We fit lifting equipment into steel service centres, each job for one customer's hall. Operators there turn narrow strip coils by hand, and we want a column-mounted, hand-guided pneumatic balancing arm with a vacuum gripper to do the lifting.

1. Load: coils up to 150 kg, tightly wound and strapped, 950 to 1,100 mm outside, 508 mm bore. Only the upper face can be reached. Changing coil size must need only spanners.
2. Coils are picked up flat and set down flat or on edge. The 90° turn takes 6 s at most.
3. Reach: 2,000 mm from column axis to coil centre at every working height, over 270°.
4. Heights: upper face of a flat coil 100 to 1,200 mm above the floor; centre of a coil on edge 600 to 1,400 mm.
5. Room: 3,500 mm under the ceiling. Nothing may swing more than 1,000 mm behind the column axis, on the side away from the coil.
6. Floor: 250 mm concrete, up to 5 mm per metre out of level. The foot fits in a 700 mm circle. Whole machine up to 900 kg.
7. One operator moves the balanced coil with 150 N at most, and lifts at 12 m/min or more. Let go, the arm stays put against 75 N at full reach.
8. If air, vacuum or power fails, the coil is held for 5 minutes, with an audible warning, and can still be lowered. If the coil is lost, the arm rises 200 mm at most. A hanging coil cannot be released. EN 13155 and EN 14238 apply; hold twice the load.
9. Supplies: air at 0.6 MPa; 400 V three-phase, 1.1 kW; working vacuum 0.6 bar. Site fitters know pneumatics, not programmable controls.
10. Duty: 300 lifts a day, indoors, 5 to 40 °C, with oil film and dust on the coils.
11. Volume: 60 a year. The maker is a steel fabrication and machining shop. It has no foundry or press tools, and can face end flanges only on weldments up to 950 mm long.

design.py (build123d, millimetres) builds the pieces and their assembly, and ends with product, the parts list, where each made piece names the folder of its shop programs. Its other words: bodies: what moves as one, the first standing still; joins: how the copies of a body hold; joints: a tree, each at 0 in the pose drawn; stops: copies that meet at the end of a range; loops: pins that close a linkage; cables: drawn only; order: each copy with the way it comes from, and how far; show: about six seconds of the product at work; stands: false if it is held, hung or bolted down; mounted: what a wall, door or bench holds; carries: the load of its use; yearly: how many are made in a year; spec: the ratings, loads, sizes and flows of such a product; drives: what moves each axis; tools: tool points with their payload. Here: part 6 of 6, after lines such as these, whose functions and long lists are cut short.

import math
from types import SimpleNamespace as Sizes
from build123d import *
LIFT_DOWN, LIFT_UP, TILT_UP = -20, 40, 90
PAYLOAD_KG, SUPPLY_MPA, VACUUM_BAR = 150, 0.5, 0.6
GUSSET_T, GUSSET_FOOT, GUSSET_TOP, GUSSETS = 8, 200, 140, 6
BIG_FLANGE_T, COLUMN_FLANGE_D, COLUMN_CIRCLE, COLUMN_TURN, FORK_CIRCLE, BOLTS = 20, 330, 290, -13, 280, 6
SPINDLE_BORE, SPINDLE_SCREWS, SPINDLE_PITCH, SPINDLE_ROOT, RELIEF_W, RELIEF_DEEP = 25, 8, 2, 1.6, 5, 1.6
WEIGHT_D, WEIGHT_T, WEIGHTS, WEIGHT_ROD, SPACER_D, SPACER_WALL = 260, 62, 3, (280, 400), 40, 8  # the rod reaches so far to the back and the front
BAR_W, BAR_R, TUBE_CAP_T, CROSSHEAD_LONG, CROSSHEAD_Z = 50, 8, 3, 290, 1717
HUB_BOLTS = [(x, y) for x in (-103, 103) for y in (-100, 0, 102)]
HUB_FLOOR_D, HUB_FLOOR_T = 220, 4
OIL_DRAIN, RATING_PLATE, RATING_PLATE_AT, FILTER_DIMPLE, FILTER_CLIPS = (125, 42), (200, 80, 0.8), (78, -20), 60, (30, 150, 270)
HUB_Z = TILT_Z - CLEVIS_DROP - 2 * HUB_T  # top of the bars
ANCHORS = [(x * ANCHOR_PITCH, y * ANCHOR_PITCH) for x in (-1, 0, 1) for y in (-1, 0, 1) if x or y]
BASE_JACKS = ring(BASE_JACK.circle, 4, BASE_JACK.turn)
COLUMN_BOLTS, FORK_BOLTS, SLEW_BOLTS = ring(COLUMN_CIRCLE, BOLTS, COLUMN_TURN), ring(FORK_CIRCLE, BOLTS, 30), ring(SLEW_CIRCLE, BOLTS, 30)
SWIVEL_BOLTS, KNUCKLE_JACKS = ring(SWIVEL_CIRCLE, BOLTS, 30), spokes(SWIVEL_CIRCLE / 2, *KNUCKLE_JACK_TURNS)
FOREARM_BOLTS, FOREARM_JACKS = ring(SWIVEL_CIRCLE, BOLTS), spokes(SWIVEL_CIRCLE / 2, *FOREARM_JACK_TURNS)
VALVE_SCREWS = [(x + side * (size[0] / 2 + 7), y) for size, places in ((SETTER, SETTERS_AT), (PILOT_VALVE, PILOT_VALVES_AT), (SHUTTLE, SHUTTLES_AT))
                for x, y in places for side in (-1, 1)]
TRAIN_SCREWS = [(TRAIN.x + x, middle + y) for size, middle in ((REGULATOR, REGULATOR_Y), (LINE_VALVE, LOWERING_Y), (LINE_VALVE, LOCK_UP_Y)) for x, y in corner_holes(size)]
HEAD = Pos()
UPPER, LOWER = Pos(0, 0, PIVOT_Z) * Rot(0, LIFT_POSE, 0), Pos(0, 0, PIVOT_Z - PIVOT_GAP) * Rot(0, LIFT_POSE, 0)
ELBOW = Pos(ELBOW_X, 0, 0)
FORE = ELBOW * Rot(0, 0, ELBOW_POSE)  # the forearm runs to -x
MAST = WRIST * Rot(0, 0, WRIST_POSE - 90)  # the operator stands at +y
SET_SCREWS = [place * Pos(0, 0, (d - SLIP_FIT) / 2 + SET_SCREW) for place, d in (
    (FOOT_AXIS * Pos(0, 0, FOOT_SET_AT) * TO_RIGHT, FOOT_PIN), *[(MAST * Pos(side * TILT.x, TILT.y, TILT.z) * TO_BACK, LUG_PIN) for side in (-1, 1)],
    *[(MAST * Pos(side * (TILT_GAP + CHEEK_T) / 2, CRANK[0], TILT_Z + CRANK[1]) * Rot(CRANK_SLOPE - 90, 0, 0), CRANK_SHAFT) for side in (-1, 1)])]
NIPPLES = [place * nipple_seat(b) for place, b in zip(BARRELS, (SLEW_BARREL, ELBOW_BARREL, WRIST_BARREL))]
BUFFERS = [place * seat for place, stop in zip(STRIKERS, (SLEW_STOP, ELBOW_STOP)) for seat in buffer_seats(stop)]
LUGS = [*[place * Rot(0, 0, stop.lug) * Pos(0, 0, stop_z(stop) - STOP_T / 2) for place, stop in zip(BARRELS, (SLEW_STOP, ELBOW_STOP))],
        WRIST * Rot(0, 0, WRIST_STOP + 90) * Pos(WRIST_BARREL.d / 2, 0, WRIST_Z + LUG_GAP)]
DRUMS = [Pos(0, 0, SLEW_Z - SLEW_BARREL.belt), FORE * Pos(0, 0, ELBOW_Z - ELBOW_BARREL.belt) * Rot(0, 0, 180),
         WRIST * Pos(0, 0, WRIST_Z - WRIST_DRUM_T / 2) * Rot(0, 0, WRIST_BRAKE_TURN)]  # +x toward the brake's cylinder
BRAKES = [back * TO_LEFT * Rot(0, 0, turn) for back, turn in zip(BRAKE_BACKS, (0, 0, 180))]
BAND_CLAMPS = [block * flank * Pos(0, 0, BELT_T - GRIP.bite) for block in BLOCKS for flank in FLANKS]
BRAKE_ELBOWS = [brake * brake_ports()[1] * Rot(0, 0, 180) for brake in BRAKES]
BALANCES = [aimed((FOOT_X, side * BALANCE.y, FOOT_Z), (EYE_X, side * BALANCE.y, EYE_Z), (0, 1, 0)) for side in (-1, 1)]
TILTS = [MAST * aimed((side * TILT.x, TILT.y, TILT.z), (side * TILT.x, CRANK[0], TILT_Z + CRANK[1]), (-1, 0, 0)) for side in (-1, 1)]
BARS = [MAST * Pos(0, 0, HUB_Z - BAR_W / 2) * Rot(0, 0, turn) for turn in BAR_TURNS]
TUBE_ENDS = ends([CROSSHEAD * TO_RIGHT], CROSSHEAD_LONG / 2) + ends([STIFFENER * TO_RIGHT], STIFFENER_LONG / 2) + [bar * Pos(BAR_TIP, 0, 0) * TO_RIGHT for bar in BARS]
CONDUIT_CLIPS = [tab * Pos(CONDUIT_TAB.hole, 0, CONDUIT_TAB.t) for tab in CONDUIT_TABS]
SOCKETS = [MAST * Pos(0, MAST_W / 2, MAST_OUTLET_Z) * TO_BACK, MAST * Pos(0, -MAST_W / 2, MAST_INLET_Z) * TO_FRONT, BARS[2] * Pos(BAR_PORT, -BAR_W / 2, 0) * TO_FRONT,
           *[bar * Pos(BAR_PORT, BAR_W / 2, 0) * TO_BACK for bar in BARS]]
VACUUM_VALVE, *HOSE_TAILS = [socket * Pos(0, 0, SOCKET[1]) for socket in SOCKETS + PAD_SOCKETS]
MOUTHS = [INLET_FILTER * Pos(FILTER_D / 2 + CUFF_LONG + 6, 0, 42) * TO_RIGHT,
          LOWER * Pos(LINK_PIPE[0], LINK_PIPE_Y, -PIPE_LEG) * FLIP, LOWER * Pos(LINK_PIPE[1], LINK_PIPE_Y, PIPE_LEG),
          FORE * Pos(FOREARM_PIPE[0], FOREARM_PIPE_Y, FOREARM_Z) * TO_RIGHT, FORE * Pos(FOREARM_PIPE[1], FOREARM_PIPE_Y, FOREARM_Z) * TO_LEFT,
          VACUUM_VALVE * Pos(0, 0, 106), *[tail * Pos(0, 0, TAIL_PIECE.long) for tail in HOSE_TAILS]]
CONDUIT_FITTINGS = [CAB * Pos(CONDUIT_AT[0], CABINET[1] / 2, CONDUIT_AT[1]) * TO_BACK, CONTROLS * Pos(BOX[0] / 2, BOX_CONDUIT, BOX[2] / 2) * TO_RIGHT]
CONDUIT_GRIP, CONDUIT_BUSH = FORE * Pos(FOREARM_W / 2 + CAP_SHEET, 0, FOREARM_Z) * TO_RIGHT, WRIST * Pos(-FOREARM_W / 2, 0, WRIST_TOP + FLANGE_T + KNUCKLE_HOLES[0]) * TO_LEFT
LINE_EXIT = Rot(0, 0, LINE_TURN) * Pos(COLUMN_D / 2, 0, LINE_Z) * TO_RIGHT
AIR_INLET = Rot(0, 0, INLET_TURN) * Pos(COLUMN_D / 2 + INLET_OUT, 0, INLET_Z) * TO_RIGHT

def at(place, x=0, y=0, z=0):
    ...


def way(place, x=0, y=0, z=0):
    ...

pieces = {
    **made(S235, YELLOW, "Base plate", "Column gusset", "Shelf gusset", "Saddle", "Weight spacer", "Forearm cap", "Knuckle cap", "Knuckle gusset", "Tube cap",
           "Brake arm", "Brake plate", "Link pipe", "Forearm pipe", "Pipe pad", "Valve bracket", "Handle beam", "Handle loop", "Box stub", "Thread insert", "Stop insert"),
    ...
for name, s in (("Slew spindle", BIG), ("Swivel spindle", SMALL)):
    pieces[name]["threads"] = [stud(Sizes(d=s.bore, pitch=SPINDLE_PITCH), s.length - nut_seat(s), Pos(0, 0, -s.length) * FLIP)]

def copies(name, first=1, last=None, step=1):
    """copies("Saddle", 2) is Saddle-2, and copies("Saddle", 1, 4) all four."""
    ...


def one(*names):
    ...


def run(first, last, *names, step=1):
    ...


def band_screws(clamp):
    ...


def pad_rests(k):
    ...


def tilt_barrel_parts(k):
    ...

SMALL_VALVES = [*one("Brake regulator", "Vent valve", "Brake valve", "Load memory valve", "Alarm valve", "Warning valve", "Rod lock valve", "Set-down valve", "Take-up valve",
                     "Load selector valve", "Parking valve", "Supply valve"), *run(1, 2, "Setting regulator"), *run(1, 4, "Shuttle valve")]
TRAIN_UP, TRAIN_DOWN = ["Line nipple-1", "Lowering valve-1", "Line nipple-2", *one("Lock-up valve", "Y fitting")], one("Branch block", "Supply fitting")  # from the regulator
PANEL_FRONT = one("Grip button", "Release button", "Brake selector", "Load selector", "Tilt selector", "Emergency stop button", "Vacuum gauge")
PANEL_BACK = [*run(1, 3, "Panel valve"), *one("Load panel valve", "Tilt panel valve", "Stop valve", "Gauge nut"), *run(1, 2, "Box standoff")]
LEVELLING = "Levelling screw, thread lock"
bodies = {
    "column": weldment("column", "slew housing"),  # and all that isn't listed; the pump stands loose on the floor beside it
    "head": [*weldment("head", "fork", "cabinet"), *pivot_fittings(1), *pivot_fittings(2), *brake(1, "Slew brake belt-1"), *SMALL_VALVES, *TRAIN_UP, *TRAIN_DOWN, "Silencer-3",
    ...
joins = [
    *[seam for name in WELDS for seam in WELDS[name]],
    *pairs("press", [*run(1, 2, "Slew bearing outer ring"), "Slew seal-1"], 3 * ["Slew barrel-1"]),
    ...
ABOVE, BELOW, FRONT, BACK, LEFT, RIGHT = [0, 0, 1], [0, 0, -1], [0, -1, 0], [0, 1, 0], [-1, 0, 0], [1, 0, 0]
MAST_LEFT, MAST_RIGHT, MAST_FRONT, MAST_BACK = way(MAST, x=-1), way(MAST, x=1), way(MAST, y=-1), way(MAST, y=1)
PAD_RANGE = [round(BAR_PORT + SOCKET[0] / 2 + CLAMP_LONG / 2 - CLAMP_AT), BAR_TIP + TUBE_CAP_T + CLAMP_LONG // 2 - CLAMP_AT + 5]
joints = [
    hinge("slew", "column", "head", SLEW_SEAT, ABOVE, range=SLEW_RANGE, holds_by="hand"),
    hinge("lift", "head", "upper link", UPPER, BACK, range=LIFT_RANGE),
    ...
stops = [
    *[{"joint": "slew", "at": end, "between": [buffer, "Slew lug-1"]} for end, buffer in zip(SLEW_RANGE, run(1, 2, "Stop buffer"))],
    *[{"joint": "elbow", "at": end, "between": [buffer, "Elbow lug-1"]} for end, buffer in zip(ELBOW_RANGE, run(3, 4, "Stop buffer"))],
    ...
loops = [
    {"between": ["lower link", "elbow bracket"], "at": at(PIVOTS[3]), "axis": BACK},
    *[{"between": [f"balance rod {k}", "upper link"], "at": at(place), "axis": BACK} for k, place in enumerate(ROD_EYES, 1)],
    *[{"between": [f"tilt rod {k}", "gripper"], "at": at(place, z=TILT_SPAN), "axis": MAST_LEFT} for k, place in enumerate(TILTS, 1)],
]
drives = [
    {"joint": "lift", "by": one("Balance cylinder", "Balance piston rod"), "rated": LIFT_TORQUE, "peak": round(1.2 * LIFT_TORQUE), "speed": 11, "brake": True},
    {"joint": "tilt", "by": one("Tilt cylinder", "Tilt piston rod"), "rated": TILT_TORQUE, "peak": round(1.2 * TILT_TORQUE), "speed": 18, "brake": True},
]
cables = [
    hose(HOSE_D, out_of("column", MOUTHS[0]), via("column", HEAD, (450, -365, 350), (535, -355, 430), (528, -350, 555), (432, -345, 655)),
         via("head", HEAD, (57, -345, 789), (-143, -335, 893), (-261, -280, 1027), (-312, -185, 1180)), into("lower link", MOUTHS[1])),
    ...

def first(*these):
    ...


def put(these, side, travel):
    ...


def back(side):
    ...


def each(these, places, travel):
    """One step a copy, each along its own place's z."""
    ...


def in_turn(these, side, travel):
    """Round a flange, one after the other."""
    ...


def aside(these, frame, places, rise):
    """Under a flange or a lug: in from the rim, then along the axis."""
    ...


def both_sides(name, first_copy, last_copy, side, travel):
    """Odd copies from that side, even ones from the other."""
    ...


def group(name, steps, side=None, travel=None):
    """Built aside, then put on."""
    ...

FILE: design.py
def swivel(name, housing, size, k, nipple, side, travel, *washers):
    """The welded housing takes a bearing, the seal, the spindle, the second bearing, the washers and the shaft nut; one tab is then bent into the nut."""
    rings = [f"{size} bearing outer ring", f"{size} bearing inner ring"]
    return [*group(name, housing), put(f"Grease nipple-{nipple}", way(NIPPLES[nipple - 1], z=1), 15), put(run(2 * k - 1, 2 * k - 1, *rings), side, 80),
            put(f"{size} seal-{k}", side, 25), put(f"{size} spindle-{k}", side, travel), put(run(2 * k, 2 * k, *rings), back(side), 70),
            *in_turn([*washers, f"{size} tab washer-{k}", f"{size} shaft nut-{k}"], back(side), 45)]


def locating_pins(first_copy, last_copy):
    return put(run(first_copy, last_copy, "Locating pin"), ABOVE, 20)


def buffers(first_copy, last_copy):
    return each(run(first_copy, last_copy, "Stop buffer"), BUFFERS[first_copy - 1:last_copy], 20)


def set_screws(first_copy, last_copy):
    return each(run(first_copy, last_copy, "Set screw, thread lock"), SET_SCREWS[first_copy - 1:last_copy], 25)


def sockets(*numbers):
    return each([f"Half socket-{k}" for k in numbers], [SOCKETS[k - 1] for k in numbers], 10)


def needle_bearings(*pivots):
    return [put(run(2 * k - end, 2 * k - end, *names), side, 40) for k in pivots for end, side in ((1, FRONT), (0, BACK))
            for names in (("Needle bearing cup", "Needle bearing cage"), ("Thrust washer",))]


def pinned(k):
    return [put(f"Pivot pin-{k}", FRONT, 190), *both_sides("Pivot cap", 2 * k - 1, 2 * k, FRONT, 20), *both_sides("Cap screw, thread lock", 2 * k - 1, 2 * k, FRONT, 35)]


def end_washers(first_copy, last_copy, side):
    return [*both_sides("End washer", first_copy, last_copy, side, 10), *both_sides("End screw, thread lock", first_copy, last_copy, side, 25)]


def behind_mast(name, first_copy, last_copy, travel):
    """At the ends of the lug pins: in from the back, then along the pin."""
    return [{"put": copies(name, start, last_copy, 2), "path": [[travel * c for c in side], [150 * c for c in MAST_BACK]]}
            for start, side in ((first_copy, MAST_RIGHT), (first_copy + 1, MAST_LEFT))]


def rod_end(place, nut, *end):
    return [put(nut, way(place, z=1), 70), put(list(end), way(place, z=1), 60)]


def brake_steps(k, belt):
    along, ports = way(BRAKES[k - 1], z=1), way(BRAKE_ELBOWS[k - 1], z=1)
    steps = [first(*run(k, k, "Brake cylinder", "Brake piston rod")), *in_turn(run(k, k, "Band stud, thread lock", "Band nut", "Band block"), along, 30),
             put(run(k, k, "Brake air elbow", "Brake silencer"), ports, 20)]
    return [*group(f"brake {k}", steps, ports, 150), put(run(4 * k - 3, 4 * k, "Brake screw, thread lock"), back(along), 30), {"put": [belt], "in_place": "wound"},
            *[step for n in (2 * k - 1, 2 * k) for side in [way(BAND_CLAMPS[n - 1], z=1)]
              for step in (put(f"Band clamp-{n}", side, 10), put(band_screws(n), side, 22))]]


def pad_steps(k):
    bar = BARS[k - 1]
    steps = [*group(f"pad plate {k}", [first(f"Pad plate-{k}"), put(f"Pad socket-{k}", ABOVE, 10)]), put([f"Pad seal-{k}", *pad_rests(k)], BELOW, 30),
             *group(f"clamp {k}", [first(f"Clamp sleeve-{k}"), put(run(3 * k - 2, 3 * k, "Weld nut"), ABOVE, 10)], ABOVE, 30),
             *[{"put": [screw], "path": [[0, 0, 20], [60 * c for c in way(bar, x=side)]]} for screw, side in zip(run(2 * k - 1, 2 * k, "Pad screw, thread lock"), (-1, 1))],
             *[put(spacer, way(bar, x=side), 40) for spacer, side in zip(run(2 * k - 1, 2 * k, "Cross spacer"), (-1, 1))],
             put(run(2 * k - 1, 2 * k, "Cross bolt"), way(bar, y=-1), 90), put(run(2 * k - 1, 2 * k, "Cross bolt nut"), way(bar, y=1), 30),
             *in_turn([f"Pad screen-{k}", f"Hose tail-{4 + k}"], ABOVE, 25)]
    return [*group(f"pad {k}", steps, way(bar, x=1), PAD_RANGE[1]), *in_turn(run(3 * k - 2, 3 * k, "Clamp screw"), ABOVE, 30)]


def conduit_clip_steps(k):
    return each(run(k, k, "Conduit clip", "Conduit clip screw, thread lock"), 2 * [CONDUIT_CLIPS[k - 1]], 20)


def conduit_fitting_steps(k):
    outward = way(CONDUIT_FITTINGS[k - 1], z=1)
    return [put(f"Conduit fitting-{k}", outward, 15), put(f"Conduit nut-{k}", back(outward), 15)]


def pipe_steps(pipe, k, side):
    return [put(pipe, side, 60), put(run(k, k + 1, "Saddle clip"), side, 50), put(run(2 * k - 1, 2 * k + 2, "Clip screw, thread lock"), side, 25)]


FOREARM_OUT, FOREARM_FRONT, LINK_OUT = way(FORE, x=-1), way(FORE, y=-1), way(UPPER, x=-1)
order = [
    *group("column", [first("Base plate-1"), put("Column tube-1", ABOVE, 30),
                      *[put(f"Column gusset-{k + 1}", way(Rot(0, 0, 360 * (k + 0.5) / GUSSETS), x=1), 60) for k in range(GUSSETS)], put("Column flange-1", ABOVE, 30),
                      put("Inlet socket-1", way(AIR_INLET, z=1), 30)]),
    *[step for k in range(1, len(BASE_JACKS) + 1) for step in group(f"base jack {k}", [first(f"Base jack screw-{k}"), put(f"Base jack nut-{k}", BELOW, 40)], ABOVE, 30)],
    *[put(run(1, len(ANCHORS), name), ABOVE, 60) for name in ("Anchor stud", "Anchor washer", "Anchor nut")],
    put("Air inlet-1", way(AIR_INLET, z=1), 20), {"group": "union", "steps": [first("Air union-1"), put("Inlet pipe-1", way(AIR_INLET, z=1), 20)]},
    {"put": ["@union"], "path": [[30 * c for c in way(AIR_INLET, z=-1)], [0, 0, 200]]}, locating_pins(1, 1),
    *group("slew swivel", swivel("slew housing", [first("Slew barrel-1"), put("Slew flange-1", BELOW, 40), put("Slew drum-1", ABOVE, 120),
                                                  put("Slew lug-1", way(LUGS[0], x=1), 30)], "Slew", 1, 1, ABOVE, 220, "Grease ring-1"), ABOVE, 40),
    put(run(1, BOLTS, "Column screw"), ABOVE, 50), put("Slew disc-1", ABOVE, 60),
    *[put(run(1, SPINDLE_SCREWS, name), ABOVE, 55) for name in ("Slew spindle washer", "Slew spindle screw, thread lock")],
    *group("head", [*group("head weldment", [first("Head tube-1"), put("Head ring-1", BELOW, 130), put("Head plate-1", BELOW, 30), put("Head flange-1", ABOVE, 40),
                                             put("Shelf rib-1", RIGHT, 60), put("Shelf gusset-1", BACK, 40), put("Shelf gusset-2", FRONT, 40), put("Foot boss-1", FRONT, 80),
                                             put(run(1, 2, "Saddle"), FRONT, 60), put(run(3, 4, "Saddle"), BACK, 60), put("Slew striker-1", BELOW, 20)]),
                    *buffers(1, 2), locating_pins(2, 3)], ABOVE, 100),
    *in_turn(run(1, BOLTS, "Head screw"), ABOVE, 70), *aside(["Head nut-1"], HEAD, SLEW_BOLTS[:1], -17.5), *in_turn(run(2, BOLTS, "Head nut"), BELOW, 25),
    *group("fork", [first("Fork flange-1"), put(run(1, 2, "Fork cheek"), ABOVE, 30), put("Fork back-1", RIGHT, 30)], ABOVE, 30),
    put(run(1, BOLTS, "Fork screw"), ABOVE, 70), *in_turn(run(1, BOLTS, "Fork nut"), BELOW, 30),

    *group("lower link", [*group("lower link weldment", [first("Lower link tube-1"), *both_sides("Link doubler", 1, 2, FRONT, 20), *both_sides("Link doubler", 5, 6, FRONT, 20),
                                                         put(["Link boss-2", "Link boss-4", *run(1, 2, "Pipe pad")], FRONT, 120), put(run(5, 7, "Pipe pad"), BACK, 20)]),
                          *needle_bearings(2, 4)], LINK_OUT, 200),
    *pinned(2),
    *group("upper link", [*group("upper link weldment", [first("Upper link tube-1"), *both_sides("Tail plate", 1, 2, FRONT, 30), put("Weight spacer-1", ABOVE, 120),
                                                         *both_sides("Link doubler", 3, 4, FRONT, 20), put(["Link boss-1", "Link boss-3", "Eye boss-1"], FRONT, 140)]),
                          *needle_bearings(1, 3)], ABOVE, 300),
    *pinned(1),
    *group("elbow bracket", [first("Elbow flange-1"), put(run(1, 2, "Elbow cheek"), BELOW, 30), put("Elbow web-1", LEFT, 30)], LEFT, 200),
    *pinned(3), *pinned(4), locating_pins(4, 5),
    put("Foot pin-1", FRONT, 190), *set_screws(1, 1), put("Eye pin-1", FRONT, 190),
    *[step for k, (place, side) in enumerate(zip(BALANCES, (FRONT, BACK)), 1)
      for step in group(f"balance cylinder {k}", [first(*run(k, k, "Balance cylinder", "Balance piston rod")),
                                                  put(f"Balance cylinder foot-{k}", way(place, z=-1), 20), put(run(4 * k - 3, 4 * k, "Foot screw"), way(place, z=-1), 35),
                                                  *rod_end(place, f"Rod nut-{k}", *run(k, k, "Rod eye", "Rod eye ball")),
                                                  put(run(k, k, "Burst valve", "Rod lock elbow", "Silencer"), way(place, x=-1), 20),
                                                  put(f"Air elbow-{k}", way(place, x=-1), 20)], side, 80)],
    *end_washers(1, 4, FRONT),

    # The forearm's screws go in on the bench, two of them through the lug's openings: the housing is then turned until the driver passes through a hole of its flange
    *group("forearm and elbow", [
        *swivel("elbow housing", [first("Elbow barrel-1"), put("Swivel flange-1", BELOW, 40), put("Elbow drum-1", ABOVE, 100), put("Elbow lug-1", way(LUGS[1], x=1), 30)],
                "Swivel", 1, 2, ABOVE, 170),
        put("Elbow disc-1", ABOVE, 60), *[put(run(1, SPINDLE_SCREWS, name), ABOVE, 45) for name in ("Elbow spindle washer", "Elbow spindle screw, thread lock")], locating_pins(6, 7),
        *group("forearm", [*group("forearm weldment", [
            first("Forearm tube-1"), put("Forearm flange-1", BELOW, 30), *both_sides("Forearm doubler", 1, 2, FOREARM_FRONT, 30), put("Forearm cap-1", back(FOREARM_OUT), 20),
            put("Knuckle tube-1", FOREARM_OUT, 30), put("Knuckle flange-1", BELOW, 30), put("Knuckle cap-1", ABOVE, 30),
            put(["Elbow striker-1", *run(1, 2, "Knuckle gusset", "Thread insert")], BELOW, 30), put(run(3, 4, "Pipe pad"), FOREARM_FRONT, 20)]), *buffers(3, 4)], ABOVE, 100),
        *in_turn(run(1, 2, "Forearm screw"), BELOW, 40), *aside(run(3, 4, "Forearm screw"), FORE, FOREARM_BOLTS[2:4], -90),
        *in_turn(run(5, BOLTS, "Forearm screw"), BELOW, 40)], ABOVE, 30),
    *aside(run(1, BOLTS, "Elbow screw"), ELBOW, SWIVEL_BOLTS, 48), put(run(1, BOLTS, "Elbow nut"), BELOW, 25),
    *group("wrist swivel", [*swivel("wrist housing", [first("Wrist barrel-1"), put("Swivel flange-2", ABOVE, 40), put("Stop lug-1", way(LUGS[2], x=1), 30),
                                                      put("Brake arm-1", way(DRUMS[2], x=1), 40), put("Brake plate-1", BELOW, 20)], "Swivel", 2, 3, BELOW, 170),
                            put("Wrist spacer-1", ABOVE, 30), put(run(1, 2, "Wrist locating pin"), ABOVE, 40)], BELOW, 30),
    *in_turn(run(1, BOLTS, "Wrist screw"), BELOW, 50),
    *group("wrist drum", [first("Wrist drum-1"), put("Stop screw, thread lock-1", ABOVE, 25)], BELOW, 60),
    put(run(1, SPINDLE_SCREWS, "Wrist spindle screw"), BELOW, 60),
    *group("mast", [*group("mast weldment", [first("Mast tube-1"), put("Mast flange-1", ABOVE, 30), put("Tilt boss-1", BELOW, 30), put("Crosshead-1", MAST_BACK, 30),
                                             *each(run(1, 2, "Tube cap"), TUBE_ENDS[:2], 20), put(["Conduit tab-1", *run(1, 2, "Cylinder lug", "Crosshead gusset")], MAST_BACK, 60),
                                             *sockets(1, 2), put("Stop insert-1", MAST_FRONT, 90), put(run(3, 4, "Thread insert"), MAST_RIGHT, 30)]),
                    *both_sides("Tilt bush", 1, 2, MAST_RIGHT, 35), *conduit_clip_steps(1), locating_pins(8, 9)], BELOW, 30),
    put(run(1, BOLTS, "Mast screw"), BELOW, 80), *in_turn(run(1, BOLTS, "Mast nut"), ABOVE, 20),
    put(run(1, 11, LEVELLING), ABOVE, 20), *in_turn(run(12, 17, LEVELLING), BELOW, 20),

    put("Weight rod-1", FRONT, 480),
    *[step for k in range(1, 2 * WEIGHTS, 2) for step in both_sides("Counterweight", k, k + 1, FRONT, 360)],
    *both_sides("Weight washer", 1, 2, FRONT, 180), *both_sides("Weight nut", 1, 2, FRONT, 180),
    *[put(copy, FRONT, 60) for copy in ("Keeper nut-1", "Keeper washer-1", "Keeper nut-2")],

    *group("handle", [*group("handle weldment", [first("Handle back plate-1"), put("Handle beam-1", MAST_BACK, 20), put("Handle loop-1", MAST_BACK, 30),
                                                 put(run(1, 2, "Box stub"), MAST_RIGHT, 20), put("Control box-1", MAST_RIGHT, 30), put("Conduit tab-2", BELOW, 20)]),
                      *conduit_clip_steps(2), *conduit_fitting_steps(2), put(PANEL_FRONT, MAST_BACK, 30), put(PANEL_BACK, MAST_FRONT, 100),
                      put(run(1, 2, "Box screw"), MAST_BACK, 20), put("Box lid-1", MAST_FRONT, 20), put(run(3, 4, "Box screw"), MAST_FRONT, 20)], MAST_BACK, 30),
    put("Handle front plate-1", MAST_FRONT, 20), put(run(1, 4, "Handle screw"), MAST_FRONT, 110),
    *group("gripper", [*group("hub", [first("Hub plate-1"), *[put(name, way(bar, x=1), 120) for name, bar in zip(("Bar-1", "Bar-2", "Feed bar-1"), BARS)],
                                      put("Hub floor-1", BELOW, 20), put("Stop pad-1", ABOVE, 20), *each(run(5, 7, "Tube cap"), TUBE_ENDS[4:], 20), *sockets(3, 4, 5, 6)]), locating_pins(10, 11),
                       *group("clevis", [first("Clevis plate-1"), put("Clevis stiffener-1", ABOVE, 30), *each(run(3, 4, "Tube cap"), TUBE_ENDS[2:4], 20),
                                         put(run(1, 2, "Tilt cheek"), ABOVE, 30)], ABOVE, 30),
                       *in_turn([*run(1, len(HUB_BOLTS), "Hub screw"), *run(18, 19, LEVELLING)], ABOVE, 35)], BELOW, 220),
    put("Tilt pin-1", MAST_RIGHT, 170), *both_sides("Pivot cap", 9, 10, MAST_RIGHT, 20), *both_sides("Cap screw, thread lock", 9, 10, MAST_RIGHT, 35),
    *group("tilt stop", [first("Tilt stop screw-1"), put("Tilt stop nut-1", MAST_BACK, 45)], MAST_FRONT, 35),
    *[step for k, (place, side) in enumerate(zip(TILTS, (MAST_LEFT, MAST_RIGHT)), 1)
      for step in (*group(f"tilt cylinder {k}", [first(*tilt_barrel_parts(k), f"Tilt piston rod-{k}"), *rod_end(place, f"Rod nut-{2 + k}", f"Rod fork-{k}"),
                                                 put(run(2 * k - 1, 2 * k, "Tilt check valve"), way(place, x=-1), 20)], MAST_BACK, 100), put(f"Lug pin-{k}", side, 60))],
    put("Crank shaft-1", MAST_RIGHT, 320), *set_screws(2, 5), *end_washers(9, 10, MAST_RIGHT),
    *behind_mast("End washer", 5, 8, 10), *behind_mast("End screw, thread lock", 5, 8, 25),
    *each(["Check valve-1", *run(1, 4, "Hose tail"), "Vacuum valve-1"], [*HOSE_TAILS[:5], VACUUM_VALVE], 20),
    *pad_steps(1), *pad_steps(2), *pad_steps(3),

    put("Brake bracket-1", BELOW, 30), put(run(1, 2, "Bracket screw, thread lock"), BELOW, 25), put("Brake bracket-2", BELOW, 30), put(run(3, 4, "Bracket screw, thread lock"), BELOW, 25),
    *brake_steps(1, "Slew brake belt-1"), *brake_steps(2, "Elbow brake belt-1"), *brake_steps(3, "Wrist brake belt-1"),
    *group("valve shelf", [first("Valve bracket-1"), put("Vacuum sensing valve-1", ABOVE, 20), put("Sensing valve screw, thread lock-1", BELOW, 25), put("Tilt valve-1", ABOVE, 70),
                           put(run(1, 2, "Tilt valve screw"), MAST_FRONT, 20)], MAST_FRONT, 120),
    put(run(1, 2, "Valve bracket screw, thread lock"), MAST_RIGHT, 20),

    *group("cabinet", [*group("cabinet weldment", [first("Cabinet-1"), put(run(1, 2, "Hinge pin half"), LEFT, 20)]), put(run(1, 2, "Grommet"), ABOVE, 15),
                       put(run(3, 4, "Grommet"), BELOW, 15), *conduit_fitting_steps(1), put("Air filter-1", RIGHT, 20), put(run(1, 2, "Air filter screw"), LEFT, 15)], FRONT, 30),
    put(run(1, 4, "Mounting spacer"), FRONT, 160),
    *group("valve panel", [first("Mounting plate-1"), put(SMALL_VALVES, FRONT, 20), put(run(1, len(VALVE_SCREWS), "Valve screw"), FRONT, 80), put("Whistle-1", FRONT, 20),
                           *group("valve train", [first("Balance regulator-1"), *in_turn(TRAIN_UP, ABOVE, 20), *in_turn(TRAIN_DOWN, BELOW, 20), put("Silencer-3", LEFT, 20)], FRONT, 60),
                           put(run(1, len(TRAIN_SCREWS), "Train screw"), FRONT, 110)], FRONT, 160),
    put(run(1, 4, "Cabinet screw"), FRONT, 170),
    {"group": "door", "steps": [*group("door weldment", [first("Cabinet door-1"), put(run(1, 2, "Hinge eye half"), LEFT, 20)]), put("Name plate-1", FRONT, 10),
                                put(run(1, 4, "Name plate rivet"), FRONT, 15),
                                put(one("Lock housing", "Lock plug"), FRONT, 40), *[put(copy, BACK, 35) for copy in one("Lock nut", "Lock cam", "Lock screw")]]},
    {"put": ["@door"], "path": [[-3.5, 0, 0], [0, -200, 0]]}, put(run(1, 2, "Hinge pin"), ABOVE, 55),
    *group("receiver", [first("Air receiver-1"), put("Drain cock-1", BELOW, 15), put("Safety valve-1", RIGHT, 15)], BACK, 30),
    {"group": "bottle", "steps": [first("Brake bottle-1"), put("Drain cock-2", BELOW, 15)]}, {"put": ["@bottle"], "path": [[40, 0, 0], [0, 250, 0]]},
    put(run(1, 4, "Receiver screw, thread lock"), BACK, 30),
    *pipe_steps("Link pipe-1", 1, FRONT), *pipe_steps("Forearm pipe-1", 3, FOREARM_FRONT),
    put(run(1, 3, "Conduit saddle"), BACK, 20), put(run(9, 14, "Clip screw, thread lock"), BACK, 20),
    *each(one("Supply grommet", "Conduit grip", "Conduit bush"), [LINE_EXIT, CONDUIT_GRIP, CONDUIT_BUSH], 15),
    put([*one("Vacuum pump", "Pump motor", "Pump inlet filter", "Pump starter", "Pump rating plate"), *run(1, len(FILTER_CLIPS), "Pump filter clip")], FRONT, 300),
    *[step for k, mouth in enumerate(MOUTHS, 1) for step in each(run(k, k, "Hose cuff", "Hose clip"), 2 * [mouth], 40)],
]

product = {
    "name": "Column-mounted pneumatic balancing manipulator arm with tilting vacuum gripper",
    "yearly": 60,
    "pieces": pieces, "bodies": bodies, "joins": joins, "joints": joints, "stops": stops, "loops": loops, "drives": drives, "cables": cables, "order": order,
    "tools": [{"on": "Hub floor-1", "at": at(MAST, z=HUB_Z - BAR_W - HUB_FLOOR_T), "payload_kg": PAYLOAD_KG}],  # the load hangs lower, on the pads
    "carries": [{"on": run(1, 3, "Pad plate"), "newtons": round(9.81 * PAYLOAD_KG)}],
    "stands": False, "mounted": ["Base plate-1", *run(1, len(ANCHORS), "Anchor stud")],
    "show": [{"move": {"lift": -24}, "seconds": 1},
             {"move": {"lift": 18}, "seconds": 1.2},
             {"move": {"slew": -45, "elbow": -55, "wrist": 70}, "seconds": 1.5},
             {"move": {"tilt": TILT_UP}, "seconds": 1.2},
             {"move": {"lift": 0, "elbow": -80}, "seconds": 0.8},
             {"move": {"slew": 0, "elbow": 0, "wrist": 0, "tilt": 0}, "seconds": 1.5}],
    "spec": {"grams": 820000,
             "volts": 400, "watts": 1100,
             "flows": [{"of": "air", "bar": VACUUM_BAR, "in": at(MOUTHS[start], z=-5), "out": at(MOUTHS[end], z=-5), "bore": 18}
                       for start, end in ((2, 1), (4, 3), (5, 6), (8, 7), (9, 7), (10, 7))],  # both pipes, the mast, and the hub from each bar
             "loads": [{"in": plate, "bar": VACUUM_BAR} for plate in run(1, 3, "Pad plate")]},  # "bar" is the vacuum, under the outside air
}
